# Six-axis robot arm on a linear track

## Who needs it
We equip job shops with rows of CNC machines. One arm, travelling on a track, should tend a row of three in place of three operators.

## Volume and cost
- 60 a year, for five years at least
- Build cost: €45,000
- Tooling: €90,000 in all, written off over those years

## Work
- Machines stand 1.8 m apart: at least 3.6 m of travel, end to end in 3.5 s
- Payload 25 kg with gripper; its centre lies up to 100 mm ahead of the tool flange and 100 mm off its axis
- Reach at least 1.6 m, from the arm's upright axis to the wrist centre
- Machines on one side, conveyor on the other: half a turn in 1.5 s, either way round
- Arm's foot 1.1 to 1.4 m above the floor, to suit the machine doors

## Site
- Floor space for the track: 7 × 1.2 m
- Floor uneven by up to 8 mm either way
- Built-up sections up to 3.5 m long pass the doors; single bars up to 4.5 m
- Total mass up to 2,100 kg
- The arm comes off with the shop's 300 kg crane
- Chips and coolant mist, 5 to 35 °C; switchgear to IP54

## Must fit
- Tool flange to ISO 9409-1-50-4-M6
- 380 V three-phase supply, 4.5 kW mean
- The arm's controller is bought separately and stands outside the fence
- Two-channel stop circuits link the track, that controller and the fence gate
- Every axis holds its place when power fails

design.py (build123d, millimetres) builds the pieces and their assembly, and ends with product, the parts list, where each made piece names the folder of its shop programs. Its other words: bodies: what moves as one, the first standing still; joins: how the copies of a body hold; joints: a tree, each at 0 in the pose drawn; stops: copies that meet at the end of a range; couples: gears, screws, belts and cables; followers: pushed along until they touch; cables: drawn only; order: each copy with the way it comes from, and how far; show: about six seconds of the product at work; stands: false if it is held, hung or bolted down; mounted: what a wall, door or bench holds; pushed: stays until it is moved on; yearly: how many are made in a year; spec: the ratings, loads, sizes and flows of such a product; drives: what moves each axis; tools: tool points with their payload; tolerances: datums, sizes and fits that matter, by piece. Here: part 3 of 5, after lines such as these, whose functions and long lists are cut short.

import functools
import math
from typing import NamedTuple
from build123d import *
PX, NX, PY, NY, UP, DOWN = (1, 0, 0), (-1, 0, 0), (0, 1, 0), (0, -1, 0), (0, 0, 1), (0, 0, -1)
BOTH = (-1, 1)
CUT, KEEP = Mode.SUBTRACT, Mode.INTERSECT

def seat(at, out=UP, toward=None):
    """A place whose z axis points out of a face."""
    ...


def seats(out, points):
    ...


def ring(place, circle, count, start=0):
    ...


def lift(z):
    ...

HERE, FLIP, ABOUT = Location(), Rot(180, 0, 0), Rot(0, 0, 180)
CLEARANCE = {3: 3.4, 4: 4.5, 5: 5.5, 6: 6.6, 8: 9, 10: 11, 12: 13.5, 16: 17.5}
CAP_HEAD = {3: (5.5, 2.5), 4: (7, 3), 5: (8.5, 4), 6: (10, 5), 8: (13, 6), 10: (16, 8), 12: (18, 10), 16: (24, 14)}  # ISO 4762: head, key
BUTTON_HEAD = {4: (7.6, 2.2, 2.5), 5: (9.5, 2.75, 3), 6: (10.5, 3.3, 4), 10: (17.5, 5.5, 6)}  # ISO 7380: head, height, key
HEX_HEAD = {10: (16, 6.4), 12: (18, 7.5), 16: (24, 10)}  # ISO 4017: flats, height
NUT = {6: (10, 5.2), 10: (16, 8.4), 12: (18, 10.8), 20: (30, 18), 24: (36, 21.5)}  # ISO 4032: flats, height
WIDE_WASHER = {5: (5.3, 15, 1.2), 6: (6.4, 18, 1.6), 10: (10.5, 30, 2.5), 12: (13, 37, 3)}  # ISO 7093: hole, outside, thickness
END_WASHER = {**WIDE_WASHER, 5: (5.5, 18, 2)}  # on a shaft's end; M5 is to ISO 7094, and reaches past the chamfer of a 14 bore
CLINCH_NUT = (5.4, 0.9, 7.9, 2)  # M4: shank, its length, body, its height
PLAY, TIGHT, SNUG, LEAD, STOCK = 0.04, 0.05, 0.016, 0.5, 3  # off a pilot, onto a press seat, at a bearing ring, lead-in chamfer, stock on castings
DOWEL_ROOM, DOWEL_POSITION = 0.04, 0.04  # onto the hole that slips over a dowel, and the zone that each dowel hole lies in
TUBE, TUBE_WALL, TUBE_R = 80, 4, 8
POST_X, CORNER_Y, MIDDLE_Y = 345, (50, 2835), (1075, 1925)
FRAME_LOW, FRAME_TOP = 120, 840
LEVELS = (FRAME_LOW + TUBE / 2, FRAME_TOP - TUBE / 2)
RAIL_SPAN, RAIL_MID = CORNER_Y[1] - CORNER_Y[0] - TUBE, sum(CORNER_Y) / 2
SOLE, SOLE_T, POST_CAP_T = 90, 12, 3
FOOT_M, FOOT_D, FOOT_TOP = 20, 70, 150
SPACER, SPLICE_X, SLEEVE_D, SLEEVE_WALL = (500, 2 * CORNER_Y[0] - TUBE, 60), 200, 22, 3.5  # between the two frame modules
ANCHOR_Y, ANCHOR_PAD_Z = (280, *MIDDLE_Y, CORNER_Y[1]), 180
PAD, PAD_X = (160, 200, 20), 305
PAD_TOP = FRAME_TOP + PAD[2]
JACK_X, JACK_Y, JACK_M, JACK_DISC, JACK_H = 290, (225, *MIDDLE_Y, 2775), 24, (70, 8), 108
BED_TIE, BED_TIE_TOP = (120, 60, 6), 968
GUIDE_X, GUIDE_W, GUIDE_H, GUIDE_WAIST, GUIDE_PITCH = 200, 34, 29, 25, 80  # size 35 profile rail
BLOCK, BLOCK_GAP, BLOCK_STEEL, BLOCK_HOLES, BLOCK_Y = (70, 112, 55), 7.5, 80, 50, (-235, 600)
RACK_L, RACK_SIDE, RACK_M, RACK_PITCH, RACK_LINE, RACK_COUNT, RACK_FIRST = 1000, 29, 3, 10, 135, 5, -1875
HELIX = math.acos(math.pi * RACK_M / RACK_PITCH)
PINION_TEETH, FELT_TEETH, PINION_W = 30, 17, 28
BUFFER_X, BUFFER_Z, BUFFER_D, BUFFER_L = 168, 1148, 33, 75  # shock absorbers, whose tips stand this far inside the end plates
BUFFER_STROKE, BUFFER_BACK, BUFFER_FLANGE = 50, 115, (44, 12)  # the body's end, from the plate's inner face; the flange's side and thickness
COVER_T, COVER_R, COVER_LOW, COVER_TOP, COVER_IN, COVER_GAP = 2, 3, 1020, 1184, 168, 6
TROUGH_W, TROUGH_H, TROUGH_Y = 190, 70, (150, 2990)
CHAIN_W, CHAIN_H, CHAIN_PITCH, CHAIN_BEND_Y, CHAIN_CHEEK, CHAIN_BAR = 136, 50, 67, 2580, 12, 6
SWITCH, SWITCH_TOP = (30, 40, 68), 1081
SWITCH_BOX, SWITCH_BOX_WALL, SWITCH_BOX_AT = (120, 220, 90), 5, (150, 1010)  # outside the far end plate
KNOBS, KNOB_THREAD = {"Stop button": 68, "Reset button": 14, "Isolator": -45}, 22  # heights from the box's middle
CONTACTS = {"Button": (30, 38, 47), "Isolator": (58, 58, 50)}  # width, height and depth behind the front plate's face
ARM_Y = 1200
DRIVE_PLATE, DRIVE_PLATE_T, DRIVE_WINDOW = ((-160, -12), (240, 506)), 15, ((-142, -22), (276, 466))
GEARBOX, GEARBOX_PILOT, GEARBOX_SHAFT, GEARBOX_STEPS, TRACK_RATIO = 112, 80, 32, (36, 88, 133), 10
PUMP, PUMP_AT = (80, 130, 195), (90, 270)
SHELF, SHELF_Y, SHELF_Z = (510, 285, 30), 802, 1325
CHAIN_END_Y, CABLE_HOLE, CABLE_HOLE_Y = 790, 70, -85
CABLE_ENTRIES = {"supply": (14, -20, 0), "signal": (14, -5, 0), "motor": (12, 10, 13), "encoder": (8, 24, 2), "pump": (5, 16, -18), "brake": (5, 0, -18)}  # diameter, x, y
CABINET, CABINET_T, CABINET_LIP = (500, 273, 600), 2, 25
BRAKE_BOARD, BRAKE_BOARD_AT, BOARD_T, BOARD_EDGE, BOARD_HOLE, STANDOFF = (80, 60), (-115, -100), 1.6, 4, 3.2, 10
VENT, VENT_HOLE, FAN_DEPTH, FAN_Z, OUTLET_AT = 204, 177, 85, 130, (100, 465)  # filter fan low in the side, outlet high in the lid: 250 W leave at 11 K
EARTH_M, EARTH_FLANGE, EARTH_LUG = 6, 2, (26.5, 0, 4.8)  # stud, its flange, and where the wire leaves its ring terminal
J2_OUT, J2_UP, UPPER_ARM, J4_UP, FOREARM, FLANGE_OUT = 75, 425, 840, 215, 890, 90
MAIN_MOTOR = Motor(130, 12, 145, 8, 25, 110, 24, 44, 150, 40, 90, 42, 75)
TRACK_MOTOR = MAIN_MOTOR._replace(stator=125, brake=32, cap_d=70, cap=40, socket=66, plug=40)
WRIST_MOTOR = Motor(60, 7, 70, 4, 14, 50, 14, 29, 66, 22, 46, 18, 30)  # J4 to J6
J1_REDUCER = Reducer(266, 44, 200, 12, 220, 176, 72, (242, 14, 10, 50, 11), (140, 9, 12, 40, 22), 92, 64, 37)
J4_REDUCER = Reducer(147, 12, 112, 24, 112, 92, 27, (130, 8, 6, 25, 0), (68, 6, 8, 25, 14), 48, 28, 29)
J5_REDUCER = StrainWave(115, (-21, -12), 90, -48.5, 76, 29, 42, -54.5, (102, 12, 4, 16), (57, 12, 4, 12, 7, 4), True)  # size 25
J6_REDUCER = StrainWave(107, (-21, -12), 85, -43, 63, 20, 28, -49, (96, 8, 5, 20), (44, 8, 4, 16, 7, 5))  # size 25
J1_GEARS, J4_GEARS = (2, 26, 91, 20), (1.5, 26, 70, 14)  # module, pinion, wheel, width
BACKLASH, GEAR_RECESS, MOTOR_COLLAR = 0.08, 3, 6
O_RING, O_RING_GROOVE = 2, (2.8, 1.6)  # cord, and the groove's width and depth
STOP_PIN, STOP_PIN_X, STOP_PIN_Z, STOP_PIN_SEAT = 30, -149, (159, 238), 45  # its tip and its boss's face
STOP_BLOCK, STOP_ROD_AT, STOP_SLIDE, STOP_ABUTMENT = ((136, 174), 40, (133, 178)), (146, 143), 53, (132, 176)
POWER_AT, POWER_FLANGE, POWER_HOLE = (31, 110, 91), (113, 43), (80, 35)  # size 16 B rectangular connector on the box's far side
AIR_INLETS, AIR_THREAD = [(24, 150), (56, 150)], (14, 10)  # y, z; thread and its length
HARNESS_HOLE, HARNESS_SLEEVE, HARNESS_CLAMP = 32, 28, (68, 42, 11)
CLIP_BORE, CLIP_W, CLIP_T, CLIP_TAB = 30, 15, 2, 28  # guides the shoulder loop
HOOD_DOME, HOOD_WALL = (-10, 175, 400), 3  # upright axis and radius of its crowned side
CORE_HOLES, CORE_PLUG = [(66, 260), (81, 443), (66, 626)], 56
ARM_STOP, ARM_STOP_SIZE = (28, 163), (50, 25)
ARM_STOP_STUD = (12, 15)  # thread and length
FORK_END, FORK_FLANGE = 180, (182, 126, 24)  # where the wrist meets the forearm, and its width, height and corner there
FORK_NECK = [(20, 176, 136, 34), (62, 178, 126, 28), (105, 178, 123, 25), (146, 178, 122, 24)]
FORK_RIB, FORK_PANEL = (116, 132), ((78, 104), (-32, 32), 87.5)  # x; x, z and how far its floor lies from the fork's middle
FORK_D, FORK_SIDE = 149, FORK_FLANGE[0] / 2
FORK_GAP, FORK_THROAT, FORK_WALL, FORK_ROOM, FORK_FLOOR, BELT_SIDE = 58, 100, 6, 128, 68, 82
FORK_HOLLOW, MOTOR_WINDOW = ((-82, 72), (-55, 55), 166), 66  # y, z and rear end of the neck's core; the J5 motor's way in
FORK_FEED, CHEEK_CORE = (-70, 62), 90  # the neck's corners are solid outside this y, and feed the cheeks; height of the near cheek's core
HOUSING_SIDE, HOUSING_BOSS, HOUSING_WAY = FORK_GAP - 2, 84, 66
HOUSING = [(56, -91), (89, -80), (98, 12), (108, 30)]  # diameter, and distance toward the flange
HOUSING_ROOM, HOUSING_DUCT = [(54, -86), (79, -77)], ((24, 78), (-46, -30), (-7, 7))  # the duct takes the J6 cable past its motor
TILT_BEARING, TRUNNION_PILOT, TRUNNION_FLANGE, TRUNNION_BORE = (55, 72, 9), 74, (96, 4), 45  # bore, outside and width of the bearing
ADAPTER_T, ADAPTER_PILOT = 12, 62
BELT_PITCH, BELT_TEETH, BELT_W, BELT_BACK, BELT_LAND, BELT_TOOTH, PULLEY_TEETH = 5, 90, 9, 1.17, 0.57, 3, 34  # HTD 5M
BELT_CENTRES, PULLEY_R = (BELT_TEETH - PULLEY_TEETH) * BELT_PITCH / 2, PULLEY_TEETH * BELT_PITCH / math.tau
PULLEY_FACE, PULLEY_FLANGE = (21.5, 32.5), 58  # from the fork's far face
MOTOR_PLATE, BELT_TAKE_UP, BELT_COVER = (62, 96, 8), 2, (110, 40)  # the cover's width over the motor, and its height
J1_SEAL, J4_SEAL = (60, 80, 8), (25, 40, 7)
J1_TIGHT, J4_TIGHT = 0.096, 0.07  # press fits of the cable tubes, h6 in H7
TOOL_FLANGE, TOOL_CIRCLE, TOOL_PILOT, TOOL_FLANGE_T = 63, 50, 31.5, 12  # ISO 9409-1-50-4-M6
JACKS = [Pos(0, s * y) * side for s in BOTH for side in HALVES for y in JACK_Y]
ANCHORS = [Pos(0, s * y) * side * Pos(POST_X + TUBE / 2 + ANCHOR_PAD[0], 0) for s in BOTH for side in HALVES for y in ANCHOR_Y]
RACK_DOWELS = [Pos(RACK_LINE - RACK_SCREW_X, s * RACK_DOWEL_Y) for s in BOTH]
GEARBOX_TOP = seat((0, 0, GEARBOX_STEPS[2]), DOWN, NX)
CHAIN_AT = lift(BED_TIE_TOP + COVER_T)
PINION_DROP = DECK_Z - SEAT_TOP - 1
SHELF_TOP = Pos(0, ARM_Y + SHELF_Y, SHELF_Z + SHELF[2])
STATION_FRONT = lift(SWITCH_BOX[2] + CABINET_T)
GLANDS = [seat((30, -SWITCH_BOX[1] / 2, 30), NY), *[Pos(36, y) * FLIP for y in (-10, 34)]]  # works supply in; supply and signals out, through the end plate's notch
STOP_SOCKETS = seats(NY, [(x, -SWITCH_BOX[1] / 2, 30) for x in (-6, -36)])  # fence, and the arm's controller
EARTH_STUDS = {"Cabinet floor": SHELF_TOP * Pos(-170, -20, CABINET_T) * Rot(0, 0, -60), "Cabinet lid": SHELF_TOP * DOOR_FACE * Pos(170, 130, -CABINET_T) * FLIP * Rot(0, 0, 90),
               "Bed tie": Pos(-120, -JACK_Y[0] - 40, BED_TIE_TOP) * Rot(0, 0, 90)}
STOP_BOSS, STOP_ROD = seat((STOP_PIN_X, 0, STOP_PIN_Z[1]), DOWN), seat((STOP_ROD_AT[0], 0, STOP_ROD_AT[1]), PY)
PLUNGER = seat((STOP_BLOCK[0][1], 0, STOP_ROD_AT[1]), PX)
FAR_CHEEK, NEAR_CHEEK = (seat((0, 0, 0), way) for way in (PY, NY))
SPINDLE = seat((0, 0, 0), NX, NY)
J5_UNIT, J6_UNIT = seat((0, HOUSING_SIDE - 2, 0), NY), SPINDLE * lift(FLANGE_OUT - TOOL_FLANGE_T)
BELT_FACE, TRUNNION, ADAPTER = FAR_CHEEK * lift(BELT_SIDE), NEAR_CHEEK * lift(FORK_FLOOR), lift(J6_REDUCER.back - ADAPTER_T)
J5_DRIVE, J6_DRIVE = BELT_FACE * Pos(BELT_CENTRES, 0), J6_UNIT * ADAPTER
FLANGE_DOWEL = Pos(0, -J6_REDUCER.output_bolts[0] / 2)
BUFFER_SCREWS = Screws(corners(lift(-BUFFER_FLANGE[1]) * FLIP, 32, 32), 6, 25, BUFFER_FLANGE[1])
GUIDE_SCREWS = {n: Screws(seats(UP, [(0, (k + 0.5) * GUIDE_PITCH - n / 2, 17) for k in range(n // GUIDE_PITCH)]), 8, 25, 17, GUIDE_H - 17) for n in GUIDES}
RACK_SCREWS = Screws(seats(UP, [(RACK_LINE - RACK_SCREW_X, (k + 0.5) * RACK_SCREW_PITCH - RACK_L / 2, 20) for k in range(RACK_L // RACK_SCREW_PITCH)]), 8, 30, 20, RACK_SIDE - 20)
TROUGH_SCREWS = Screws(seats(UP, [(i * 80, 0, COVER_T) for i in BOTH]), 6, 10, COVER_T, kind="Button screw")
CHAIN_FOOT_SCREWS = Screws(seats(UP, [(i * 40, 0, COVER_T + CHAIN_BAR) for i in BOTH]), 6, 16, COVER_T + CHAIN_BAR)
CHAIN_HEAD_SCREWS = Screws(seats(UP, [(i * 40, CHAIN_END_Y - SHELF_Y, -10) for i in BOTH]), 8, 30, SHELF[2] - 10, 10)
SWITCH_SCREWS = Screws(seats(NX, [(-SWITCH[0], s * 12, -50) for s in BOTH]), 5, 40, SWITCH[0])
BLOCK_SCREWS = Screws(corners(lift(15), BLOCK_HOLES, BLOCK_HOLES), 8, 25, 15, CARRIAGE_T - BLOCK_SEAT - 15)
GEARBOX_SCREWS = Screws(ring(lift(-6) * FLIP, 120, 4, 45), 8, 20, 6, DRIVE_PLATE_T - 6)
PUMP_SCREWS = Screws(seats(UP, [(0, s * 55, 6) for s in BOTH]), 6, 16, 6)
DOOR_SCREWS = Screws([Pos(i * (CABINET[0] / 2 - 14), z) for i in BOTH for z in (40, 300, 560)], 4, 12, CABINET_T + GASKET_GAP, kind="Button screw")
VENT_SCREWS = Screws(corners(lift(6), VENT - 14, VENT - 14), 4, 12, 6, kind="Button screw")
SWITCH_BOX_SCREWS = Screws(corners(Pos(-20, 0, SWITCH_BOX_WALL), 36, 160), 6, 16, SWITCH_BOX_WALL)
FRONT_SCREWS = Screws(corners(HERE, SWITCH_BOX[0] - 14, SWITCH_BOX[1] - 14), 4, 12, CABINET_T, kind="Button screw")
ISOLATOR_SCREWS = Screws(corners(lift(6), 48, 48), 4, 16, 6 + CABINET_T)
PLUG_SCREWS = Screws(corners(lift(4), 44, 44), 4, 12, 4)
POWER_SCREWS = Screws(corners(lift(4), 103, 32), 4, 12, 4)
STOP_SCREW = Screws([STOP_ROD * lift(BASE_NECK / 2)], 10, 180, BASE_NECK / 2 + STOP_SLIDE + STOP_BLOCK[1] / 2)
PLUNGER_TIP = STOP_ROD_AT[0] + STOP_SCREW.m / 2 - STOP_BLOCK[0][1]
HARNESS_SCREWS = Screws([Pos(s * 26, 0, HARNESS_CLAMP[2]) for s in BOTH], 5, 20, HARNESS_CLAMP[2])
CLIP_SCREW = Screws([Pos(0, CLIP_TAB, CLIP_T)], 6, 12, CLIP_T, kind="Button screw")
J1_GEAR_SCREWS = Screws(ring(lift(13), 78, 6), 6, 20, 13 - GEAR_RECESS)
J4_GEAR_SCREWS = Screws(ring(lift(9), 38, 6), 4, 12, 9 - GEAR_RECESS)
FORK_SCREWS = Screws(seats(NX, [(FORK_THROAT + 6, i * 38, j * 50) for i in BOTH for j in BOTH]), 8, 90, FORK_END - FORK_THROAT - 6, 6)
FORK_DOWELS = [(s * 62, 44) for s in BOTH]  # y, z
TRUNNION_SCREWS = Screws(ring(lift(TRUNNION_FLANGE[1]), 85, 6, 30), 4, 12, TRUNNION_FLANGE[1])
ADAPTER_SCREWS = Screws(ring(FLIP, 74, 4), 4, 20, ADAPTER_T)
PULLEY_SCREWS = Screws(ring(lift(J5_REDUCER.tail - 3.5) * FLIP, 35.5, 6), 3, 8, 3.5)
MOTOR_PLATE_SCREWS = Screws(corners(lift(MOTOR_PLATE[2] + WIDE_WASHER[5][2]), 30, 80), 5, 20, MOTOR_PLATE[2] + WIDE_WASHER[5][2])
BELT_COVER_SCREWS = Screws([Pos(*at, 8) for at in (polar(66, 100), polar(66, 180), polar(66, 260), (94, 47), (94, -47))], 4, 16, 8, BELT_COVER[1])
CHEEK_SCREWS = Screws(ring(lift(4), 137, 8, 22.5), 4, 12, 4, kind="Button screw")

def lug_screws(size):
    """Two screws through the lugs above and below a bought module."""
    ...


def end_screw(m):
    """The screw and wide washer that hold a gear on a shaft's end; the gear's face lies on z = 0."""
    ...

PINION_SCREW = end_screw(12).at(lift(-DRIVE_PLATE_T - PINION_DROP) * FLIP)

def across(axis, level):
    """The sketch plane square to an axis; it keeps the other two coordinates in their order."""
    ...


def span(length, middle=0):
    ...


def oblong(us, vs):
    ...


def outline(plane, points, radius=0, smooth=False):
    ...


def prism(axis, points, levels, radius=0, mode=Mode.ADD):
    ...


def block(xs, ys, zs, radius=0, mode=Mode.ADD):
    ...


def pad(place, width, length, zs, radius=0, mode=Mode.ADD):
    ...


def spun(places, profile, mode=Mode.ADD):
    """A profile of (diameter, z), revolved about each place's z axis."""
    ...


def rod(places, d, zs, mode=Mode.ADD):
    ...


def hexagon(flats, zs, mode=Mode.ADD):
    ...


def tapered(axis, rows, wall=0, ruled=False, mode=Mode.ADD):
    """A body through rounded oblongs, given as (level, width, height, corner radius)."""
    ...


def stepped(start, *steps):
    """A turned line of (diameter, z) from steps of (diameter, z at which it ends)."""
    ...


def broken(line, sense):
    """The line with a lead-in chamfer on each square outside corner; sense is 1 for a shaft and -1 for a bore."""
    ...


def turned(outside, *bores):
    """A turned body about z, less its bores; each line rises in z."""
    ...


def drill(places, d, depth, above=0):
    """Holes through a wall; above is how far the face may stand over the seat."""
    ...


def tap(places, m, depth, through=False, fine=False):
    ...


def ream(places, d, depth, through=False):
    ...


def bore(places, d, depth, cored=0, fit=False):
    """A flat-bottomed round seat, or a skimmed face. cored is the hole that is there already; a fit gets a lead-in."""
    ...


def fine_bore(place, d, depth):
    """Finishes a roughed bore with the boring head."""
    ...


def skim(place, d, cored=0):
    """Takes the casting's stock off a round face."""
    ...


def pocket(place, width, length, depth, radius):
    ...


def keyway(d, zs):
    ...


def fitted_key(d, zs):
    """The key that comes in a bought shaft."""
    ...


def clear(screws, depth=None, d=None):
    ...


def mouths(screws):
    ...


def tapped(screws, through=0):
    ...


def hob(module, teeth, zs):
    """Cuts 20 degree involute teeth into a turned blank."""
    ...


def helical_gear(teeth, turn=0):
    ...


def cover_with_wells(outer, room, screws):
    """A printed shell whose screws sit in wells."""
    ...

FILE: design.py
@functools.cache
def cast_fork():
    (width, height, corner), (ys, zs, rear), front, end = FORK_FLANGE, FORK_HOLLOW, FORK_THROAT + FORK_WALL, FORK_END + STOCK
    with BuildPart() as cheek_core:  # it is also the J6 cable's way
        prism("x", oblong((ys[0], -FORK_GAP - FORK_WALL - 2), span(CHEEK_CORE)), (FORK_ROOM / 4, front), 6)
        prism("x", oblong((ys[0], 0), span(CHEEK_CORE)), (front, rear), 6)
        rod(NEAR_CHEEK, TRUNNION_FLANGE[0] + 18, (0, width), CUT)
        rod(mouths(CHEEK_SCREWS.at(NEAR_CHEEK)), 14, (0, width), CUT)
    with BuildPart() as fork:
        spun([FAR_CHEEK, NEAR_CHEEK], [(0, 0), (FORK_D, 0), (FORK_D, FORK_SIDE - 4), (FORK_D - 3, FORK_SIDE + STOCK), (0, FORK_SIDE + STOCK)])
        tapered("x", FORK_NECK)
        for xs in (FORK_RIB, (FORK_NECK[-1][0], end)):
            prism("x", oblong(span(width), span(height)), xs, corner)
        prism("y", oblong((0, FORK_END), span(BELT_COVER[0] + 4)), (FORK_GAP, FORK_SIDE))  # seat of the belt cover
        prism("y", oblong(*FORK_PANEL[:2]), (-FORK_SIDE, -FORK_PANEL[2]), 5, CUT)
        block((-FORK_D, end), (BELT_SIDE + STOCK, width), span(2 * FORK_D), mode=CUT)
        block((-FORK_D, FORK_THROAT), span(2 * FORK_GAP), span(2 * FORK_D), 5, CUT)
        prism("x", oblong(FORK_FEED, zs), (front, rear), 14, CUT)
        add(cheek_core.part, mode=CUT)
        rod(mouths(FORK_SCREWS), 20, (0, FORK_END - FORK_THROAT))
        prism("x", oblong(span(2 * ys[1]), span(MOTOR_WINDOW)), (front, end), 3, CUT)
        pad(J5_DRIVE, MOTOR_WINDOW, MOTOR_WINDOW, (-20, STOCK), 8, CUT)
        rod(NEAR_CHEEK, FORK_ROOM - 2 * STOCK, (FORK_FLOOR + STOCK, width), CUT)
        rod(NEAR_CHEEK, TRUNNION_PILOT - 2 * STOCK, (0, width), CUT)
        rod(J5_UNIT, J5_REDUCER.outer + 2 - 2 * STOCK, (-width, J5_REDUCER.flange[1] - STOCK), CUT)
        rod(FAR_CHEEK, J5_REDUCER.body - 2 * STOCK, (0, width), CUT)
    return fork.part


def make_fork():
    near, floor, web = NEAR_CHEEK * lift(FORK_SIDE), J5_UNIT.position.Y - J5_REDUCER.flange[1], FORK_FLOOR - FORK_GAP
    with BuildPart() as fork:
        add(cast_fork())
        pocket(seat((FORK_END + STOCK, 0, 0), PX), FORK_FLANGE[0] + 6, FORK_FLANGE[1] + 6, STOCK, 12)
        ream(seats(PX, [(FORK_END, *p) for p in FORK_DOWELS]), 6, 10)
        skim(near, FORK_D + 4, FORK_ROOM - 2 * STOCK)
        bore(near, FORK_ROOM, FORK_SIDE - FORK_FLOOR, TRUNNION_PILOT - 2 * STOCK, fit=True)
        bore(TRUNNION, TRUNNION_PILOT - 0.5, web + 0.5, TRUNNION_PILOT - 2 * STOCK)
        tapped(CHEEK_SCREWS.at(near))
        tapped(TRUNNION_SCREWS.at(TRUNNION), web)
        pocket(BELT_FACE * Pos(FORK_END / 4, 0, STOCK), 2 * FORK_D, FORK_D + 6, STOCK, 12)
        bore(BELT_FACE, J5_REDUCER.outer + 2, BELT_SIDE - floor, J5_REDUCER.body - 2 * STOCK)
        bore(FAR_CHEEK * lift(floor), J5_REDUCER.body, floor - FORK_GAP + 0.5, J5_REDUCER.body - 2 * STOCK, fit=True)
        fine_bore(FAR_CHEEK * lift(-FORK_GAP), TRUNNION_PILOT, web + 0.5)
        tapped(J5_REDUCER.case_screws.at(J5_UNIT), floor - FORK_GAP)
        tapped(MOTOR_PLATE_SCREWS.at(J5_DRIVE))
        tapped(BELT_COVER_SCREWS.at(BELT_FACE))
        clear(FORK_SCREWS)
    return fork.part


def make_cheek_cover():
    with BuildPart() as cover:
        turned([*stepped(-1.5, (FORK_ROOM - 0.2, 0), (FORK_D - 3, 4)), (122, 4), (118, 6), (82, 6), (76, 9)], stepped(-1.5, (FORK_ROOM - 14, 2)))
        clear(CHEEK_SCREWS)
    return cover.part


def make_belt_cover():
    def shell(wall):
        zs = (-wall, BELT_COVER[1] - wall)
        with BuildPart() as body:
            rod(HERE, FORK_D - 3 - 2 * wall, zs)
            block((0, FORK_END - 1 - wall), span(BELT_COVER[0] - 2 * wall), zs, 9 - wall)
            fillet(body.edges().group_by(Axis.Z)[-1], 7 - wall)
        return body.part

    return cover_with_wells(shell(0), shell(HOOD_WALL), BELT_COVER_SCREWS)


@functools.cache
def cast_wrist_housing():
    mouth, (xs, ys, zs) = FLANGE_OUT - TOOL_FLANGE_T + J6_REDUCER.flange[0] + STOCK, HOUSING_DUCT
    screws = J5_REDUCER.output_screws
    with BuildPart() as housing:
        spun(SPINDLE, [(0, HOUSING[0][1]), *HOUSING, (HOUSING[-1][0], mouth), (0, mouth)])
        rod(FAR_CHEEK, HOUSING_BOSS, span(2 * (HOUSING_SIDE + STOCK)))
        prism("x", oblong((ys[0] - 5, ys[1]), (zs[0] - 5, zs[1] + 5)), (xs[0], xs[1] + 5), 8)
        spun(SPINDLE, [(0, HOUSING_ROOM[0][1]), *HOUSING_ROOM, (HOUSING_ROOM[-1][0], mouth), (0, mouth)], CUT)
        prism("x", oblong((ys[0], 0), zs), xs, 4, CUT)
        rod(NEAR_CHEEK, HOUSING_WAY - 2 * STOCK, (0, FORK_SIDE), CUT)
        rod(J5_UNIT, HOUSING_WAY + 2, (screws.grip + screws.sink - 1, HOUSING_SIDE), CUT)
    return housing.part


def make_wrist_housing():
    """A closed pot that holds the J6 motor and reducer. The J5 reducer carries its far side, and a ball bearing its near side."""
    far, near, mouth = FAR_CHEEK * lift(HOUSING_SIDE), NEAR_CHEEK * lift(HOUSING_SIDE), J6_UNIT * lift(J6_REDUCER.flange[0])
    with BuildPart() as housing:
        add(cast_wrist_housing())
        skim(mouth, HOUSING[-1][0] + 4, HOUSING_ROOM[-1][0])
        bore(mouth, J6_REDUCER.body, 46, HOUSING_ROOM[-1][0], fit=True)
        tapped(J6_REDUCER.case_screws.at(J6_UNIT))
        skim(far, HOUSING_BOSS + 4)
        bore(far, J5_REDUCER.output, HOUSING_SIDE - J5_UNIT.position.Y, fit=True)
        skim(near, HOUSING_BOSS + 4, HOUSING_WAY - 2 * STOCK)
        bore(near, HOUSING_WAY, 36, HOUSING_WAY - 2 * STOCK)
        bore(near, TILT_BEARING[1] - SNUG, TILT_BEARING[2], HOUSING_WAY, fit=True)
        clear(J5_REDUCER.output_screws.at(J5_UNIT))
    return housing.part


# ---------------------------------------------------------------- arm: gears, shafts and tubes
def centre_gear(gears, reducer, screws):
    module, _, teeth, width = gears
    with BuildPart() as gear:
        turned(stepped(0, (module * (teeth + 2), width)), stepped(0, (reducer.sleeve, GEAR_RECESS), (reducer.hollow, GEAR_RECESS + screws.grip), (reducer.sleeve + 2, width)))
        clear(screws)
        hob(module, teeth, (0, width))
    return gear.part


def motor_pinion(gears, shaft, length):
    """Its outer face lies on z = 0, and its hub runs up to the shaft's shoulder."""
    module, teeth, _, width = gears
    with BuildPart() as pinion:
        turned(stepped(0, (module * (teeth + 2), width), *[(shaft + 14, length)] * (length > width)), stepped(0, (shaft, length)))
        keyway(shaft, (0, length))
        hob(module, teeth, (0, width))
    return pinion.part


def make_j1_gear():
    return centre_gear(J1_GEARS, J1_REDUCER, J1_GEAR_SCREWS)


def make_j4_gear():
    return centre_gear(J4_GEARS, J4_REDUCER, J4_GEAR_SCREWS)


def make_j1_pinion():
    return motor_pinion(J1_GEARS, MAIN_MOTOR.shaft, MAIN_MOTOR.reach - MOTOR_COLLAR)


def make_j4_pinion():
    return motor_pinion(J4_GEARS, WRIST_MOTOR.shaft, WRIST_MOTOR.reach - MOTOR_COLLAR)


def cable_tube(d, wall, land, length, tight):
    """Lines a hollow reducer and carries the lip seal; its collar stops on z = 0."""
    with BuildPart() as tube:
        turned(stepped(-3, (d + 8, 0), (d + 2 + tight, land), (d, length)), stepped(-3, (d - 2 * wall, length)))
    return tube.part


def make_j1_tube():
    return cable_tube(J1_SEAL[0], 5, J1_REDUCER.carrier_screws.grip - 1, 174, J1_TIGHT)


def make_j4_tube():
    return cable_tube(J4_SEAL[0], 2.5, J4_REDUCER.carrier_screws.grip - 1, 100, J4_TIGHT)


def make_stop_pin():
    with BuildPart() as pin:
        turned(stepped(-STOP_PIN_SEAT, (STOP_PIN + TIGHT, STOP_PIN_Z[1] - STOP_PIN_Z[0])))
    return pin.part


def make_stop_block():
    xs, length, zs = STOP_BLOCK
    with BuildPart() as stop:
        block(xs, span(length), zs)
        drill([STOP_ROD * lift(length / 2)], CLEARANCE[STOP_SCREW.m], length)
        tap([PLUNGER], 6, xs[1] - STOP_ROD_AT[0] - 4, True)
    return stop.part


def make_trunnion():
    (flange, thick), web = TRUNNION_FLANGE, FORK_FLOOR - FORK_GAP
    end = HOUSING_SIDE - TILT_BEARING[2] - 1 - FORK_FLOOR
    with BuildPart() as trunnion:
        turned(stepped(end, (TILT_BEARING[0] - PLAY, -web), (TRUNNION_PILOT - SNUG, 0), (flange, thick)), [(TRUNNION_BORE, end), (TRUNNION_BORE, 4 - web), (TRUNNION_BORE + 16, thick)])
        clear(TRUNNION_SCREWS)
    return trunnion.part


def make_motor_adapter():
    top = ADAPTER_T + 2.5
    with BuildPart() as adapter:
        turned(stepped(0, (J6_REDUCER.body - 1, ADAPTER_T), (ADAPTER_PILOT - PLAY, top)), stepped(0, (WRIST_MOTOR.pilot, top)))
        clear(ADAPTER_SCREWS)
        tapped(WRIST_MOTOR.screws, ADAPTER_T)
    return adapter.part


def make_motor_plate():
    """It slides on its slots to tension the belt."""
    length, width, thick = MOTOR_PLATE
    with BuildPart() as plate:
        block(span(length), span(width), (0, thick), 6)
        bore(FLIP, WRIST_MOTOR.pilot, thick + 0.5, fit=True)
        for place in mouths(MOTOR_PLATE_SCREWS):
            pocket(place * FLIP, CLEARANCE[5] + 2 * BELT_TAKE_UP, CLEARANCE[5], thick + 0.5, 2.5)
        tapped(WRIST_MOTOR.screws, thick)
    return plate.part


def make_tool_flange():
    face = lift(TOOL_FLANGE_T)
    with BuildPart() as flange:
        turned(stepped(-3, (J6_REDUCER.bore - SNUG, 0), (TOOL_FLANGE, TOOL_FLANGE_T)), stepped(TOOL_FLANGE_T - 6, (TOOL_PILOT, TOOL_FLANGE_T)))
        clear(J6_REDUCER.output_screws)
        tap(ring(face, TOOL_CIRCLE, 4, 45), 6, TOOL_FLANGE_T, True)
        ream([face * Pos(0, TOOL_CIRCLE / 2)], 6, 7)
        ream([face * FLANGE_DOWEL], 4 + DOWEL_ROOM, TOOL_FLANGE_T, True)
    return flange.part


# ---------------------------------------------------------------- standard parts
def solid(line, mode=Mode.ADD):
    spun(HERE, [(0, line[0][1]), *line, (0, line[-1][1])], mode)


def sleeve(inside, outside, zs):
    with BuildPart() as part:
        spun(HERE, [(inside, zs[0]), (outside, zs[0]), (outside, zs[1]), (inside, zs[1])])
    return part.part


def shank(m, length):
    return [(m - 1.2, -length), (m, 0.6 - length), (m, 0)]


def make_cap_screw(m, length):
    head, key = CAP_HEAD[m]
    with BuildPart() as screw:
        solid([*shank(m, length), (head, 0), (head, m)])
        hexagon(key, (0.45 * m, m), CUT)
    return screw.part


def make_button_screw(m, length):
    head, high, key = BUTTON_HEAD[m]
    with BuildPart() as screw:
        solid([*shank(m, length), (head, 0), (0.9 * head, 0.4 * high), (0.55 * head, high)])
        hexagon(key, (0.4 * high, high), CUT)
    return screw.part


def make_hex_bolt(m, length):
    with BuildPart() as bolt:
        solid(shank(m, length))
        hexagon(HEX_HEAD[m][0], (0, HEX_HEAD[m][1]))
    return bolt.part


def make_nut(m):
    with BuildPart() as nut:
        hexagon(NUT[m][0], (0, NUT[m][1]))
        rod(HERE, m, (0, NUT[m][1]), CUT)
    return nut.part


def make_clinch_nut():
    shank_d, sunk, body, high = CLINCH_NUT  # the sheet flows into a groove of the shank; drawn plain
    with BuildPart() as nut:
        solid(stepped(-sunk, (shank_d, 0), (body, high)))
        rod(HERE, DOOR_SCREWS.m, (-sunk, high), CUT)
    return nut.part


def make_washer(m, sizes=WIDE_WASHER):
    return sleeve(*sizes[m][:2], (0, sizes[m][2]))


def make_dowel(d, length):
    with BuildPart() as pin:
        solid(broken(stepped(0, (d, length)), 1))
    return pin.part


def make_lip_seal(size):
    shaft, outside, width = size  # its rubber rim is 0.2 over the bore; drawn as fitted
    with BuildPart() as seal:
        spun(HERE, [(shaft, 1), (shaft + 3, 0), (shaft + 5, width - 2), (outside - 4, width - 2), (outside - 4, 0), (outside, 0), (outside, width), (shaft + 2, width), (shaft, 2)])
    return seal.part


def make_o_ring(inside, cord):
    with BuildPart() as seal:
        with Locations(lift(O_RING_GROOVE[1] / 2)):
            Torus((inside + cord) / 2, cord / 2)
    return seal.part


def o_ring_groove(place, pilot):
    width, depth = O_RING_GROOVE
    spun(place, oblong((pilot + 0.2, pilot + 0.2 + 2 * width), (0, depth)), CUT)


def make_inner_ring(size):
    return sleeve(size[0], size[0] + (size[1] - size[0]) * 0.4, (0, size[2]))


def make_outer_ring(size):
    return sleeve(size[0] + (size[1] - size[0]) * 0.4 + 0.06, size[1], (0, size[2]))


def make_levelling_foot():
    with BuildPart() as foot:
        solid([(FOOT_D, 0), (FOOT_D, 8), (34, 26), (FOOT_M, 26), (FOOT_M, FOOT_TOP)])
        hexagon(24, (26, 40))
    return foot.part


def make_levelling_jack():
    with BuildPart() as jack:
        solid(stepped(0, JACK_DISC, (JACK_M, JACK_H)))
        hexagon(NUT[JACK_M][0], (JACK_DISC[1], 32))
    return jack.part


def make_dome_nut():
    with BuildPart() as nut:
        hexagon(NUT[JACK_M][0], (0, 19))
        rod(HERE, 34, (19, 25))
        with Locations(lift(25)):
            Sphere(17)
        rod(HERE, JACK_M, (0, 28), CUT)
    return nut.part


def guide_section(play, ys):
    w, n, h = GUIDE_W / 2 + play, GUIDE_WAIST / 2 + play, GUIDE_H
    half = [(w, 0), (w, 11), (n, 16), (n, 19), (w, 23), (w, h - 1.5 + play), (w - 1.5, h + play)]
    return "y", half + [(-x, z) for x, z in half[::-1]], ys


def make_profile_rail(length):
    with BuildPart() as rail:
        prism(*guide_section(0, span(length)))
        clear(GUIDE_SCREWS[length])
    return rail.part


def make_runner_block():
    width, length, high = BLOCK
    with BuildPart() as runner:
        block(span(width), span(BLOCK_STEEL), (BLOCK_GAP, high))
        block(span(width - 2), span(length), (BLOCK_GAP, high - 2))
        prism(*guide_section(0.05, span(length)), mode=CUT)
        tapped(BLOCK_SCREWS.at(lift(high)))
    return runner.part


def make_rack():
    flank, root = math.tan(math.radians(20)) / math.cos(HELIX), -1.25 * RACK_M
    half = [(x, RACK_PITCH / 4 + BACKLASH + x * flank) for x in (RACK_M, root)]
    count = RACK_L // RACK_PITCH // 2 + 2
    teeth = [(x, (k + 0.5) * RACK_PITCH + math.tan(HELIX) + s * y) for k in range(-count, count) for s in BOTH for x, y in half[::-s]]
    with BuildPart() as rack:
        extrude(outline(Plane.XY, [(RACK_M - RACK_SIDE, teeth[0][1]), *teeth, (RACK_M - RACK_SIDE, teeth[-1][1])]), RACK_SIDE / math.cos(HELIX), dir=(0, -math.sin(HELIX), math.cos(HELIX)))
        block(span(4 * RACK_SIDE), span(RACK_L - 0.2), (-1, RACK_SIDE + 1), mode=KEEP)
        clear(RACK_SCREWS)
        rod(RACK_DOWELS, 8, (0, RACK_SIDE), CUT)
    return rack.part


def make_track_pinion():
    with BuildPart() as pinion:
        helical_gear(PINION_TEETH)
        rod(HERE, 60, (PINION_W, 50))
        rod(HERE, GEARBOX_SHAFT, (0, 50), CUT)
        keyway(GEARBOX_SHAFT, (0, 50))
    return pinion.part


def make_felt_pinion():
    with BuildPart() as pinion:
        helical_gear(FELT_TEETH, 180)
        rod(HERE, 12.1, (0, PINION_W), CUT)
    return pinion.part


def make_felt_pinion_axle():
    with BuildPart() as axle:
        solid(stepped(-PINION_DROP - 3, (20, -PINION_DROP - 0.1), (12, PINION_W - PINION_DROP + 0.1), (20, 0), (10, DRIVE_PLATE_T)))
    return axle.part


def make_end_buffer():
    side, thick = BUFFER_FLANGE
    with BuildPart() as buffer:  # shock absorber and flange as one
        solid(stepped(-BUFFER_L, (28, -thick - BUFFER_STROKE), (12, -thick), (BUFFER_D, BUFFER_BACK)))
        block(span(side), span(side), (-thick, 0), 4)
        clear(BUFFER_SCREWS)
    return buffer.part


@functools.cache
def cable_chain():
    """The loop goes half the carriage's way. At the near buffers 470 of the lower run are left, and 2510 of the upper run carry themselves.
    At the far end of the working stroke the loop reaches the end plate, and in an overrun it passes out through the notch."""
    radius = (SHELF_Z - BED_TIE_TOP - COVER_T) / 2
    foot, head = JACK_Y[0] - 20, ARM_Y + CHAIN_END_Y - 18
    runs = (CHAIN_BEND_Y - foot, math.pi * radius, CHAIN_BEND_Y - head)

    def band(outer, inner, xs, short=0):
        with BuildSketch(across("x", xs[0])) as side:
            with BuildLine():
                for by in (outer, inner):
                    Line((foot + short, by), (CHAIN_BEND_Y, by))
                    ThreePointArc((CHAIN_BEND_Y, by), (CHAIN_BEND_Y + radius - by, radius), (CHAIN_BEND_Y, 2 * radius - by))
                    Line((CHAIN_BEND_Y, 2 * radius - by), (head + short, 2 * radius - by))
                Line((foot + short, outer), (foot + short, inner))
                Line((head + short, 2 * radius - outer), (head + short, 2 * radius - inner))
            make_face()
        extrude(side.sketch, xs[1] - xs[0], dir=PX)

    def link(along):
        bent = min(max(along - runs[0], 0), runs[1])
        return Pos(0, CHAIN_BEND_Y, radius) * Rot(math.degrees(bent / radius), 0, 0) * Pos(0, along - runs[0] - bent, -radius)

    links = [link(k * CHAIN_PITCH) for k in range(1, int(sum(runs) / CHAIN_PITCH))]
    with BuildPart() as chain:
        for s in BOTH:
            band(0, CHAIN_H, span(CHAIN_CHEEK, s * (CHAIN_W - CHAIN_CHEEK) / 2))
        band(CHAIN_H - 4, CHAIN_H, span(CHAIN_W - CHAIN_CHEEK), CHAIN_PITCH)
        block(span(CHAIN_W), (foot, foot + 40), (0, CHAIN_BAR))
        block(span(CHAIN_W), (head, head + 36), (2 * radius - 2 * CHAIN_BAR, 2 * radius))
        with Locations(*[p * lift(1 + CHAIN_BAR / 2) for p in links]):
            Box(CHAIN_W - CHAIN_CHEEK, 24, CHAIN_BAR)
        with Locations(*[link((k + 0.5) * CHAIN_PITCH) * Pos(s * CHAIN_W / 2, 0, CHAIN_H / 2) for k in range(1, len(links)) for s in BOTH]):
            Box(6, 3, CHAIN_H + 4, mode=CUT)
        clear(CHAIN_FOOT_SCREWS.at(Pos(0, JACK_Y[0], -COVER_T)))
        tapped(CHAIN_HEAD_SCREWS.at(CHAIN_AT.inverse() * SHELF_TOP), 2 * CHAIN_BAR)
    return chain.part


def make_chain_run():
    with BuildPart() as run:
        split(cable_chain(), Plane.XY.offset(CHAIN_H + 1), Keep.BOTTOM, mode=Mode.ADD)
    return run.part


def make_chain_loop():
    with BuildPart() as loop:
        split(cable_chain(), Plane.XY.offset(CHAIN_H + 1.2), Keep.TOP, mode=Mode.ADD)
    return loop.part


def make_limit_switch():
    with BuildPart() as switch:
        block((-SWITCH[0], 0), span(SWITCH[1]), (-SWITCH[2], 0), 3)
        clear(SWITCH_SCREWS)
    return switch.part


def make_supply_box():
    with BuildPart() as box:
        block(span(TROUGH_W), span(100), (0, COVER_T), 6)
        block(span(130), span(100), (0, CHAIN_H - 2), 6)
        clear(TROUGH_SCREWS)
    return box.part


def make_lubrication_pump():
    with BuildPart() as pump:
        block(span(PUMP[0]), span(PUMP[1]), (0, PUMP_SCREWS.grip), 6)
        block(span(PUMP[0]), span(PUMP[0]), (0, 80), 6)
        solid(stepped(80, (PUMP[0] - 6, PUMP[2] - 12), (PUMP[0], PUMP[2])))
        clear(PUMP_SCREWS)
    return pump.part


def make_module(size):
    """Switchgear or a battery: a case with stepped terminal rows and two lugs."""
    width, high, deep = size
    with BuildPart() as module:
        block(span(width), span(high), (0, 0.75 * deep))
        block(span(width), span(0.6 * high), (0, deep))
        block(span(16), span(high + 28), (0, 3))
        clear(lug_screws(size))
    return module.part


def make_standoff():
    with BuildPart() as post:
        hexagon(5.5, (0, STANDOFF))
        rod(HERE, 3, (-5, 0))
        rod(HERE, 3, (STANDOFF - 6, STANDOFF), CUT)
    return post.part


def make_vent(fan):
    body, mouth = VENT_HOLE - 1, VENT_HOLE - 17
    with BuildPart() as vent:  # its filter mat and the fan's blades are left out
        block(span(VENT), span(VENT), (0, VENT_SCREWS.grip), 5)
        block(span(body), span(body), (-25, 10), 5)
        if fan:
            block(span(127), span(127), (-FAN_DEPTH, -25), 8)
        block(span(mouth), span(mouth), (-22, 4), mode=CUT)
        rod(HERE, 120, (-FAN_DEPTH, 0), CUT)
        with Locations(lift(7)), GridLocations(0, 16, 1, 10):
            Box(mouth, 8, 8, mode=CUT)
        if fan:
            rod(HERE, 50, (-FAN_DEPTH, 36 - FAN_DEPTH))
            with Locations(lift(1 - FAN_DEPTH)), GridLocations(10, 0, 11, 1):
                Box(2, 124, 2)
        clear(VENT_SCREWS)
    return vent.part


def make_switch_box():
    (width, high, deep), wall = SWITCH_BOX, SWITCH_BOX_WALL
    with BuildPart() as box:
        block(span(width), span(high), (0, deep), 6)
        block(span(width - 2 * wall), span(high - 2 * wall), (wall, deep), mode=CUT)
        rod(FRONT_SCREWS.seats, 12, (0, deep))
        tapped(FRONT_SCREWS.at(STATION_FRONT))
        clear(SWITCH_BOX_SCREWS)
        tap(GLANDS, 25, wall, True, True)
        tap(STOP_SOCKETS, 16, wall, True, True)
    return box.part


def make_cable_grommet():
    with BuildPart() as grommet:
        solid(stepped(-SHELF[2], (CABLE_HOLE, 0), (CABLE_HOLE + 8, 4)))
        rod(HERE, CABLE_HOLE - 6, (-SHELF[2], 0), CUT)
        for d, x, y in CABLE_ENTRIES.values():
            rod(Pos(x, y), d, (0, 4), CUT)
    return grommet.part


def make_harness_clip():
    eye = seat((0, 0, CLIP_BORE / 2 + CLIP_T), PX)
    with BuildPart() as clip:
        rod(eye, CLIP_BORE + 2 * CLIP_T, span(CLIP_W))
        block(span(CLIP_W), (0, CLIP_TAB + CLIP_W / 2), (0, CLIP_T))
        rod(eye, CLIP_BORE, span(CLIP_W), CUT)
        clear(CLIP_SCREW)
    return clip.part


def make_harness_clamp():
    with BuildPart() as clamp:
        pad(HERE, *HARNESS_CLAMP[:2], (0, HARNESS_CLAMP[2]), 12)
        rod(HERE, HARNESS_SLEEVE, (0, HARNESS_CLAMP[2]), CUT)  # its insert has a hole for each cable; drawn as one
        clear(HARNESS_SCREWS)
    return clamp.part


def make_stop_button():
    with BuildPart() as button:
        solid([*stepped(-13, (KNOB_THREAD, 0), (29.5, 11), (18, 20), (40, 34)), (28, 39)])
    return button.part


def make_reset_button():
    with BuildPart() as button:
        solid(stepped(-13, (KNOB_THREAD, 0), (29.5, 11), (23, 12)))
    return button.part


def contact_case(name):
    width, high, deep = CONTACTS[name]
    block(span(width), span(high), (-deep, -CABINET_T), 3)


def make_button_contacts():
    with BuildPart() as contacts:
        contact_case("Button")
        rod(HERE, KNOB_THREAD, (-15, 0), CUT)
    return contacts.part


def make_isolator_knob():
    with BuildPart() as knob:
        block(span(64), span(64), (0, 6), 5)
        solid(stepped(-10, (8, 0), (38, 16)))
        block(span(10), span(44), (16, 32), 3)
        clear(ISOLATOR_SCREWS)
    return knob.part


def make_isolator():
    with BuildPart() as switch:
        contact_case("Isolator")
        rod(HERE, 8.1, (-11, 0), CUT)
        tapped(ISOLATOR_SCREWS)
    return switch.part


def make_earth_stud():
    with BuildPart() as stud:
        solid(stepped(0, (13, EARTH_FLANGE), (EARTH_M, 16)))
    return stud.part


def make_ring_terminal():
    zs = (EARTH_FLANGE, EARTH_FLANGE + 1)
    with BuildPart() as lug:
        rod(HERE, 12, zs)
        block((0, 15), span(5), zs)
        rod(seat(EARTH_LUG, PX), 6.7, (-13.5, 0))
        rod(HERE, EARTH_M + 0.4, zs, CUT)
    return lug.part


def make_base_socket():
    with BuildPart() as socket:
        block(span(56), span(56), (0, PLUG_SCREWS.grip), 5)
        solid(stepped(-10, (37.6, 0), (44, 44)))
        clear(PLUG_SCREWS)
    return socket.part


def make_base_plug():
    with BuildPart() as plug:
        solid([*stepped(44, (46, 58), (42, 61), (47, 82), (42, 86), (46, 112)), (28, 124), (28, 132), (20, 134), (20, 228)])
    return plug.part


def make_power_socket():
    with BuildPart() as socket:
        pad(HERE, *POWER_FLANGE, (0, POWER_SCREWS.grip), 4)
        pad(HERE, 93, POWER_FLANGE[1], (0, 29), 4)
        pad(HERE, POWER_HOLE[0] - 3, POWER_HOLE[1] - 3, (-9, 0), 4)
        clear(POWER_SCREWS)
    return socket.part


def make_power_plug():
    with BuildPart() as plug:  # its locking levers are left out
        tapered("z", [(29, 93, POWER_FLANGE[1], 4), (80, 93, POWER_FLANGE[1], 4), (105, 60, POWER_FLANGE[1], 4)], ruled=True)
        solid([*stepped(105, (40, 130)), (30, 138)])
    return plug.part


def make_spring_plunger():
    with BuildPart() as plunger:  # its pin is pressed in 1.5 of its 2.3
        solid(stepped(PLUNGER_TIP, (2.7, PLUNGER_TIP + 0.8), (6, PLUNGER_TIP + 20.8)))
        hexagon(2, (PLUNGER_TIP + 18, PLUNGER_TIP + 21), CUT)
    return plunger.part


def screwed_fitting(m, thread, flats, line, way=0):
    with BuildPart() as fitting:
        solid([*shank(m, thread), *line])
        hexagon(flats, (0, flats / 3))
        if way:
            rod(HERE, way, (-thread, line[-1][1]), CUT)
    return fitting.part


def make_cable_gland():
    return screwed_fitting(25, 8, 29, [*stepped(0, (25, 12), (29, 26)), (22, 32)], CABLE_ENTRIES["supply"][0])


def make_stop_socket():
    return screwed_fitting(16, 8, 19, stepped(0, (15, 16)))


def make_tool_socket():
    return screwed_fitting(20, 11, 30, stepped(0, (26, 16), (30, 30)))


def make_air_fitting():
    return screwed_fitting(*AIR_THREAD, 17, stepped(0, (15, 22), (12, 26)), 4)


def make_grease_nipple():
    return screwed_fitting(6, 5.5, 9, [(6, 3), (4.5, 7), (6.5, 9), (6.5, 10), (3, 12)])


def make_grease_plug():
    return screwed_fitting(6, 6, 10, stepped(0, (12, 1)))


def make_shoulder_buffer():
    with BuildPart() as buffer:  # core and sleeve as one
        solid([*shank(*ARM_STOP_STUD), (ARM_STOP_SIZE[0], 0), (ARM_STOP_SIZE[0], ARM_STOP_SIZE[1] - 3), (ARM_STOP_SIZE[0] - 6, ARM_STOP_SIZE[1])])
        hexagon(CAP_HEAD[ARM_STOP_STUD[0]][1], (ARM_STOP_SIZE[1] - 8, ARM_STOP_SIZE[1]), CUT)
    return buffer.part


def make_core_plug():
    with BuildPart() as plug:
        rod(HERE, CORE_PLUG + 0.09, (-6, -1))
        rod(HERE, CORE_PLUG - 2.4, (-4.8, 0), CUT)
    return plug.part


def pulley_rim(flange_zs):
    """The toothed rim, with one flange: the two pulleys guide the belt from opposite sides."""
    rod(HERE, 2 * (PULLEY_R - BELT_LAND), PULLEY_FACE)
    rod(ring(HERE, 2 * (PULLEY_R - 2 * BELT_LAND), PULLEY_TEETH), BELT_TOOTH + 0.1, PULLEY_FACE, CUT)
    rod(HERE, PULLEY_FLANGE, flange_zs)

def make_motor_pulley():
    low, high = PULLEY_FACE
    with BuildPart() as pulley:
        pulley_rim((low - 1, low))
        rod(HERE, 2 * WRIST_MOTOR.shaft, (MOTOR_COLLAR, low))
        solid(stepped(0, (WRIST_MOTOR.shaft, WRIST_MOTOR.reach), (24, high)), CUT)
        keyway(WRIST_MOTOR.shaft, (0, high))
    return pulley.part


def make_reducer_pulley():
    unit = BELT_FACE.inverse() * J5_UNIT
    high, end = PULLEY_FACE[1], (unit * lift(J5_REDUCER.tail)).position.Z
    with BuildPart() as pulley:
        pulley_rim((high, high + 1))
        solid(stepped(0, (J5_REDUCER.shaft, end), (J5_REDUCER.bore - 3, end + PULLEY_SCREWS.grip), (J5_REDUCER.shaft + 1, high + 1)), CUT)
        clear(PULLEY_SCREWS.at(unit))
    return pulley.part


def make_timing_belt():
    """It is tensioned by the motor plate's slots. Its teeth are drawn round"""
    zs, line = span(BELT_W, sum(PULLEY_FACE) / 2), PULLEY_R - 2 * BELT_LAND
    bend = [p for p in ring(HERE, 2 * line, PULLEY_TEETH) if p.position.X < 0]
    run = [Pos((k + 0.5) * BELT_PITCH, line) for k in range((BELT_TEETH - PULLEY_TEETH) // 2)]
    with BuildPart() as belt:
        with BuildSketch(Plane(Pos(BELT_CENTRES / 2, 0, zs[0]))):
            SlotCenterToCenter(BELT_CENTRES, 2 * (PULLEY_R + BELT_BACK))
            SlotCenterToCenter(BELT_CENTRES, 2 * (PULLEY_R - BELT_LAND), mode=CUT)
        extrude(amount=BELT_W)
        rod([half * p for half in (HERE, Pos(BELT_CENTRES, 0) * ABOUT) for p in bend + run], BELT_TOOTH, zs)
    return belt.part


# ---------------------------------------------------------------- motors and reducers
def motor_body(motor, zs, less=0):
    side, corner = motor.frame / 2 - less, (motor.circle / 2 - motor.m * 1.25 - less) * math.sqrt(2)
    prism("z", [(x * c - y * s, x * s + y * c) for c, s in ((1, 0), (0, 1), (-1, 0), (0, -1)) for x, y in ((side, corner - side), (corner - side, side))], zs)


def make_stator(motor):
    with BuildPart() as stator:
        motor_body(motor, (-motor.stator, 0), 1)
        motor_body(motor, (-0.2 * motor.stator, 0))
        block(span(motor.frame), span(motor.frame), (-motor.flange, 0), motor.frame / 6)
        clear(motor.screws)
        o_ring_groove(FLIP, motor.pilot)
        rod(HERE, motor.pilot - PLAY, (0, 3))
        solid(stepped(-motor.stator, (motor.shaft + 0.06, 10 - motor.stator), (0.62 * motor.frame + 1, -10), (motor.shaft + 6.06, MOTOR_COLLAR)), CUT)
    return stator.part


def make_rotor(motor):
    with BuildPart() as rotor:
        solid(stepped(-motor.stator - motor.brake - 8, (motor.shaft, 10.2 - motor.stator), (0.62 * motor.frame, -10.2), (motor.shaft + 6, MOTOR_COLLAR), (motor.shaft, motor.reach - LEAD)))
        fitted_key(motor.shaft, (motor.reach - 20, motor.reach - 2))
        tapped(shaft_screw(motor))
    return rotor.part


def shaft_screw(motor):
    return end_screw({24: 10, 19: 6, 14: 5}[motor.shaft]).at(lift(motor.reach))


def make_brake(motor):
    zs, plug = (-motor.stator - motor.brake, -motor.stator), motor.plug
    with BuildPart() as brake:
        motor_body(motor, zs)
        if plug:  # angled power plug
            block((motor.frame / 2 - 1, motor.frame / 2 + 14), span(36), zs)
            block(span(12, motor.frame / 2 + 8), span(64), (zs[1], -36), 3)
            rod(seat((motor.frame / 2 + 12 + plug / 2, 0, -70), PY), plug, (-30, 30))
        rod(HERE, motor.shaft + 0.5, zs, CUT)
    return brake.part


def make_encoder(motor):
    top = -motor.stator - motor.brake
    with BuildPart() as encoder:
        solid([(motor.cap_d - 10, top - motor.cap), (motor.cap_d, top - motor.cap + 5), (motor.cap_d, top)])
        block((0, motor.socket), span(motor.cap_d / 2), (top - motor.cap + 5, top - 2), 3)
        rod(HERE, motor.shaft + 1, (top - 9, top), CUT)
    return encoder.part


def main_bearing_levels(reducer):
    return 7 - reducer.depth, reducer.face - 26


def make_reducer_case(reducer):
    with BuildPart() as case:
        solid(broken(stepped(-reducer.depth, (reducer.pilot - PLAY, 0), (reducer.outer, reducer.flange), (reducer.nose, reducer.face - 7)), 1))
        solid(stepped(-reducer.depth, (reducer.sleeve + 0.08, 4 - reducer.depth), (reducer.carrier + 1, reducer.face - 13), (reducer.carrier + 0.04, reducer.face)), CUT)
        clear(reducer.case_screws)
        o_ring_groove(HERE, reducer.pilot)
    return case.part


def make_main_bearing(reducer):
    return sleeve(reducer.carrier - 11.94, reducer.carrier + 1, (0.05, 9.95))


def make_reducer_carrier(reducer):
    (low, high), full, race = main_bearing_levels(reducer), reducer.carrier - PLAY, reducer.carrier - 12
    with BuildPart() as carrier:
        solid(stepped(4.2 - reducer.depth, (full, low), (race, low + 10), (full, high), (race, high + 10), (full, reducer.face)))
        solid(stepped(-reducer.depth, (reducer.sleeve + 8.2, 8.2 - reducer.depth), (reducer.sleeve + 0.2, 6.2), *[(reducer.hollow, reducer.face)] * bool(reducer.hollow)), CUT)
        tapped(reducer.carrier_screws)
        if reducer.hollow:
            o_ring_groove(lift(reducer.face) * FLIP, reducer.sleeve)
    return carrier.part


def make_reducer_input(reducer, motor=None):
    with BuildPart() as shaft:
        solid(stepped(-reducer.tail, (reducer.sleeve - PLAY, 4.2 - reducer.depth), (reducer.sleeve + 8, 8 - reducer.depth), (reducer.sleeve, 6)))
        if motor:
            rod(HERE, motor.shaft, (-reducer.tail, -4), CUT)
            keyway(motor.shaft, (-reducer.tail, -4))
        else:
            rod(HERE, reducer.hollow, (-reducer.tail, 6), CUT)
            tapped(centre_gear_screws(reducer))
    return shaft.part


def centre_gear_seat(reducer):
    return lift(GEAR_RECESS - reducer.tail) * FLIP


def centre_gear_screws(reducer):
    return {J1_REDUCER: J1_GEAR_SCREWS, J4_REDUCER: J4_GEAR_SCREWS}[reducer].at(centre_gear_seat(reducer))


def make_gearbox_case():
    flange, barrel, top = GEARBOX_STEPS
    with BuildPart() as case:
        block(span(GEARBOX), span(GEARBOX), (0, flange), 10)
        solid(stepped(-5, (GEARBOX_PILOT - PLAY, 0), (GEARBOX - 4, barrel)))
        block(span(TRACK_MOTOR.frame), span(TRACK_MOTOR.frame), (barrel, top), 10)
        solid(stepped(-5, (40.06, 30), (80.2, 70), (42.06, top - 4), (TRACK_MOTOR.pilot, top)), CUT)
        tapped(GEARBOX_SCREWS)
        tapped(TRACK_MOTOR.screws.at(GEARBOX_TOP))
    return case.part


def make_gearbox_output():
    end = -DRIVE_PLATE_T - PINION_DROP
    with BuildPart() as shaft:
        solid(stepped(end + LEAD, (GEARBOX_SHAFT, end + 50), (40, 30.2), (80, 60)))
        fitted_key(GEARBOX_SHAFT, (end + 4, end + 46))
        tapped(PINION_SCREW)
    return shaft.part


def make_gearbox_input():
    top = GEARBOX_STEPS[2]
    with BuildPart() as hub:
        solid(stepped(60.2, (60, 69.8), (42, top - 8)))
        rod(HERE, TRACK_MOTOR.shaft, (top - 46, top), CUT)
        keyway(TRACK_MOTOR.shaft, (top - 46, top))
    return hub.part


def make_wave_case(unit):
    with BuildPart() as case:
        solid(broken(stepped(unit.back, (unit.body - PLAY, unit.flange[0]), (unit.outer, unit.flange[1]), (unit.body - PLAY, -3)), 1))
        solid(stepped(unit.back, (unit.shaft + 0.04, -30), (unit.shaft + 12.2, -20), (unit.shaft + 0.04, -15), (unit.output + 8.06, -8), (unit.output + 0.04, 0)), CUT)
        clear(unit.case_screws)
        if not unit.hollow:
            rod(HERE, ADAPTER_PILOT, (unit.back, unit.back + 3), CUT)
            tapped(ADAPTER_SCREWS.at(ADAPTER))
    return case.part


def make_wave_output(unit):
    with BuildPart() as output:
        solid(broken(stepped(-14.95, (unit.output + 8, -8.05), (unit.output - PLAY, 0)), 1))
        rod(HERE, unit.bore, (-15 if unit.hollow else -4, 0), CUT)
        tapped(unit.output_screws)
        if not unit.hollow:
            ream([FLANGE_DOWEL], 4, 6)
    return output.part


def make_wave_input(unit):
    zs = (unit.tail, -15.2)
    with BuildPart() as shaft:
        solid(stepped(unit.tail, (unit.shaft - PLAY, -29.9), (unit.shaft + 12, -20.1), (unit.shaft - PLAY, zs[1])))
        if unit.hollow:
            rod(HERE, unit.bore, zs, CUT)
            tapped(PULLEY_SCREWS)
        else:
            rod(HERE, WRIST_MOTOR.shaft, zs, CUT)
            keyway(WRIST_MOTOR.shaft, zs)
    return shaft.part


# ---------------------------------------------------------------- where each copy goes, in the order of assembly
PLACES, BODIES, JOINS, SCREW_SIZES = {}, {"frame": []}, [], {}


def fit(name, body, *places):
    """Places copies of a piece on a body, and gives their names."""
    known = PLACES.setdefault(name, [])
    names = [f"{name}-{len(known) + k + 1}" for k in range(len(places))]
    known += places
    BODIES.setdefault(body, []).extend(names)
    return names


def place_of(copy):
    name, _, number = copy.rpartition("-")
    return PLACES[name][int(number) - 1]


def axis_of(place, sense=1):
    return [round(sense * v, 6) + 0.0 for v in Plane(place).z_dir]


def point(place, x=0, y=0, z=0):
    return [round(v, 3) + 0.0 for v in (place * Pos(x, y, z)).position]


def put(names, way=None, travel=0):
    return {"put": names, "from": list(way), "travel": travel} if way else {"put": names}


def each(names, way, travel):
    return [put([name], way, travel) for name in names]


def outward(names, travel, way=lambda place: axis_of(place)):
    """One step for each direction from which these copies come."""
    ways = {name: tuple(way(place_of(name))) for name in names}
    return [put([n for n in names if ways[n] == w], w, travel) for w in dict.fromkeys(ways.values())]


def sideways(names, travel):
    return outward(names, travel, lambda place: PX if place.position.X > 0 else NX)


def cornered(names, travel, across=sideways, out=400):
    """Copies that come in from the side, and then along their own axis."""
    return [{"put": side["put"], "path": [[travel * v for v in step["from"]], [out * v for v in side["from"]]]} for step in outward(names, travel) for side in across(step["put"], travel)]


def along_track(names, travel):
    return cornered(names, travel, functools.partial(outward, way=lambda place: PY if place.position.Y > ARM_Y else NY), 45)


def through_door(names, travel):
    return cornered(names, travel, functools.partial(outward, way=lambda place: PY), CABINET[1])


def screw(body, screws, travel=0, way=outward):
    SCREW_SIZES[screws.name] = screws
    return way(fit(screws.name, body, *screws.seats), travel or screws.length + screws.sink + 10)


def washered(body, screws):
    washers = fit(f"Washer M{screws.m}", body, *[s * FLIP for s in screws.seats])
    return outward(washers, 40, lambda place: axis_of(place, -1)) + screw(body, screws)


def group(name, steps, way, travel):
    return [{"group": name, "steps": steps}, put(["@" + name], way, travel)]


def join(names, others, kind, count=1):
    """Joins each copy to its nearest neighbours among the others."""
    for name in names:
        JOINS.extend([name, other, kind] for other in sorted(others, key=lambda o: (place_of(o).position - place_of(name).position).length)[:count])
    return names


def retain(body, m, place):
    washer = f"Washer M{m}" if END_WASHER[m] == WIDE_WASHER[m] else f"End washer M{m}"
    return [put(fit(washer, body, place), axis_of(place), 30), *screw(body, end_screw(m).at(place))]


def earthed(body, host, candidates):
    """A weld stud with its ring terminal and nut."""
    place = EARTH_STUDS[host]
    parts = join(fit("Earth stud", body, place), candidates, "weld") + fit("Ring terminal", body, place) + fit(f"Nut M{EARTH_M}", body, place * lift(EARTH_FLANGE + 1))
    return each(parts, axis_of(place), 25)


def frame_module(half, own):
    """MIG welded in a jig."""
    stations = [(i * POST_X, y) for y in (*CORNER_Y, *MIDDLE_Y) for i in BOTH]
    posts = fit("Corner post", "frame", *[half * Pos(*p, FRAME_LOW) for p in stations[:4]])
    low, top = (join(fit(name, "frame", *[half * Pos(i * POST_X, RAIL_MID, z) for i in BOTH]), posts, "weld", 2) for name, z in zip(("Low rail", "Top rail"), LEVELS))
    middle = join(join(fit("Middle post", "frame", *[half * Pos(*p, FRAME_LOW + TUBE) for p in stations[4:]]), low, "weld"), top, "weld")
    ties = [join(fit("Splice tie", "frame", half * Pos(0, CORNER_Y[0], z)) + fit("Frame tie", "frame", half * Pos(0, CORNER_Y[1], z)), posts, "weld", 2)
            + join(fit("Frame tie", "frame", *[half * Pos(0, y, z) for y in MIDDLE_Y]), rails, "weld", 2) for z, rails in zip(LEVELS, (low, top))]
    sleeves = join(fit("Splice sleeve", "frame", *[half * seat((i * SPLICE_X, CORNER_Y[0], z), NY) for z in LEVELS for i in BOTH]), [level[0] for level in ties], "weld")
    soles = fit("Sole plate", "frame", *[half * Pos(*p, FRAME_LOW) for p in stations])
    join(soles[:4], posts, "weld"), join(soles[4:], low, "weld")
    pads = join(fit("Top pad", "frame", *[p * Pos(PAD_X, 0, PAD_TOP) for p in JACKS[own]]), top, "weld")
    caps = join(fit("Post cap", "frame", *[half * Pos(*p, FRAME_TOP) for p in stations[:2]]), posts, "weld")
    anchors = [p * lift(ANCHOR_PAD_Z) for p in ANCHORS[own]]
    lugs = join(fit("Short anchor pad", "frame", *anchors[::4]), low, "weld") + join(fit("Anchor pad", "frame", *[p for k, p in enumerate(anchors) if k % 4]), posts + middle, "weld")
    return [put(low[:1]), put(ties[0][2:], UP, 100), put(low[1:], UP, 100), put(posts, UP, 100), put(ties[0][:2], DOWN, 100), put(middle, UP, 50), put(top, UP, 100), put(ties[1], UP, 100),
            *outward(sleeves, 100), put(soles, DOWN, 30), put(pads + caps, UP, 30), *sideways(lugs, 30), put(fit(f"Nut M{FOOT_M}", "frame", *[half * Pos(*p, FRAME_LOW - SOLE_T) * FLIP for p in stations]), DOWN, 30),
            put(fit("Levelling foot", "frame", *[half * Pos(*p) for p in stations]), DOWN, 80)]
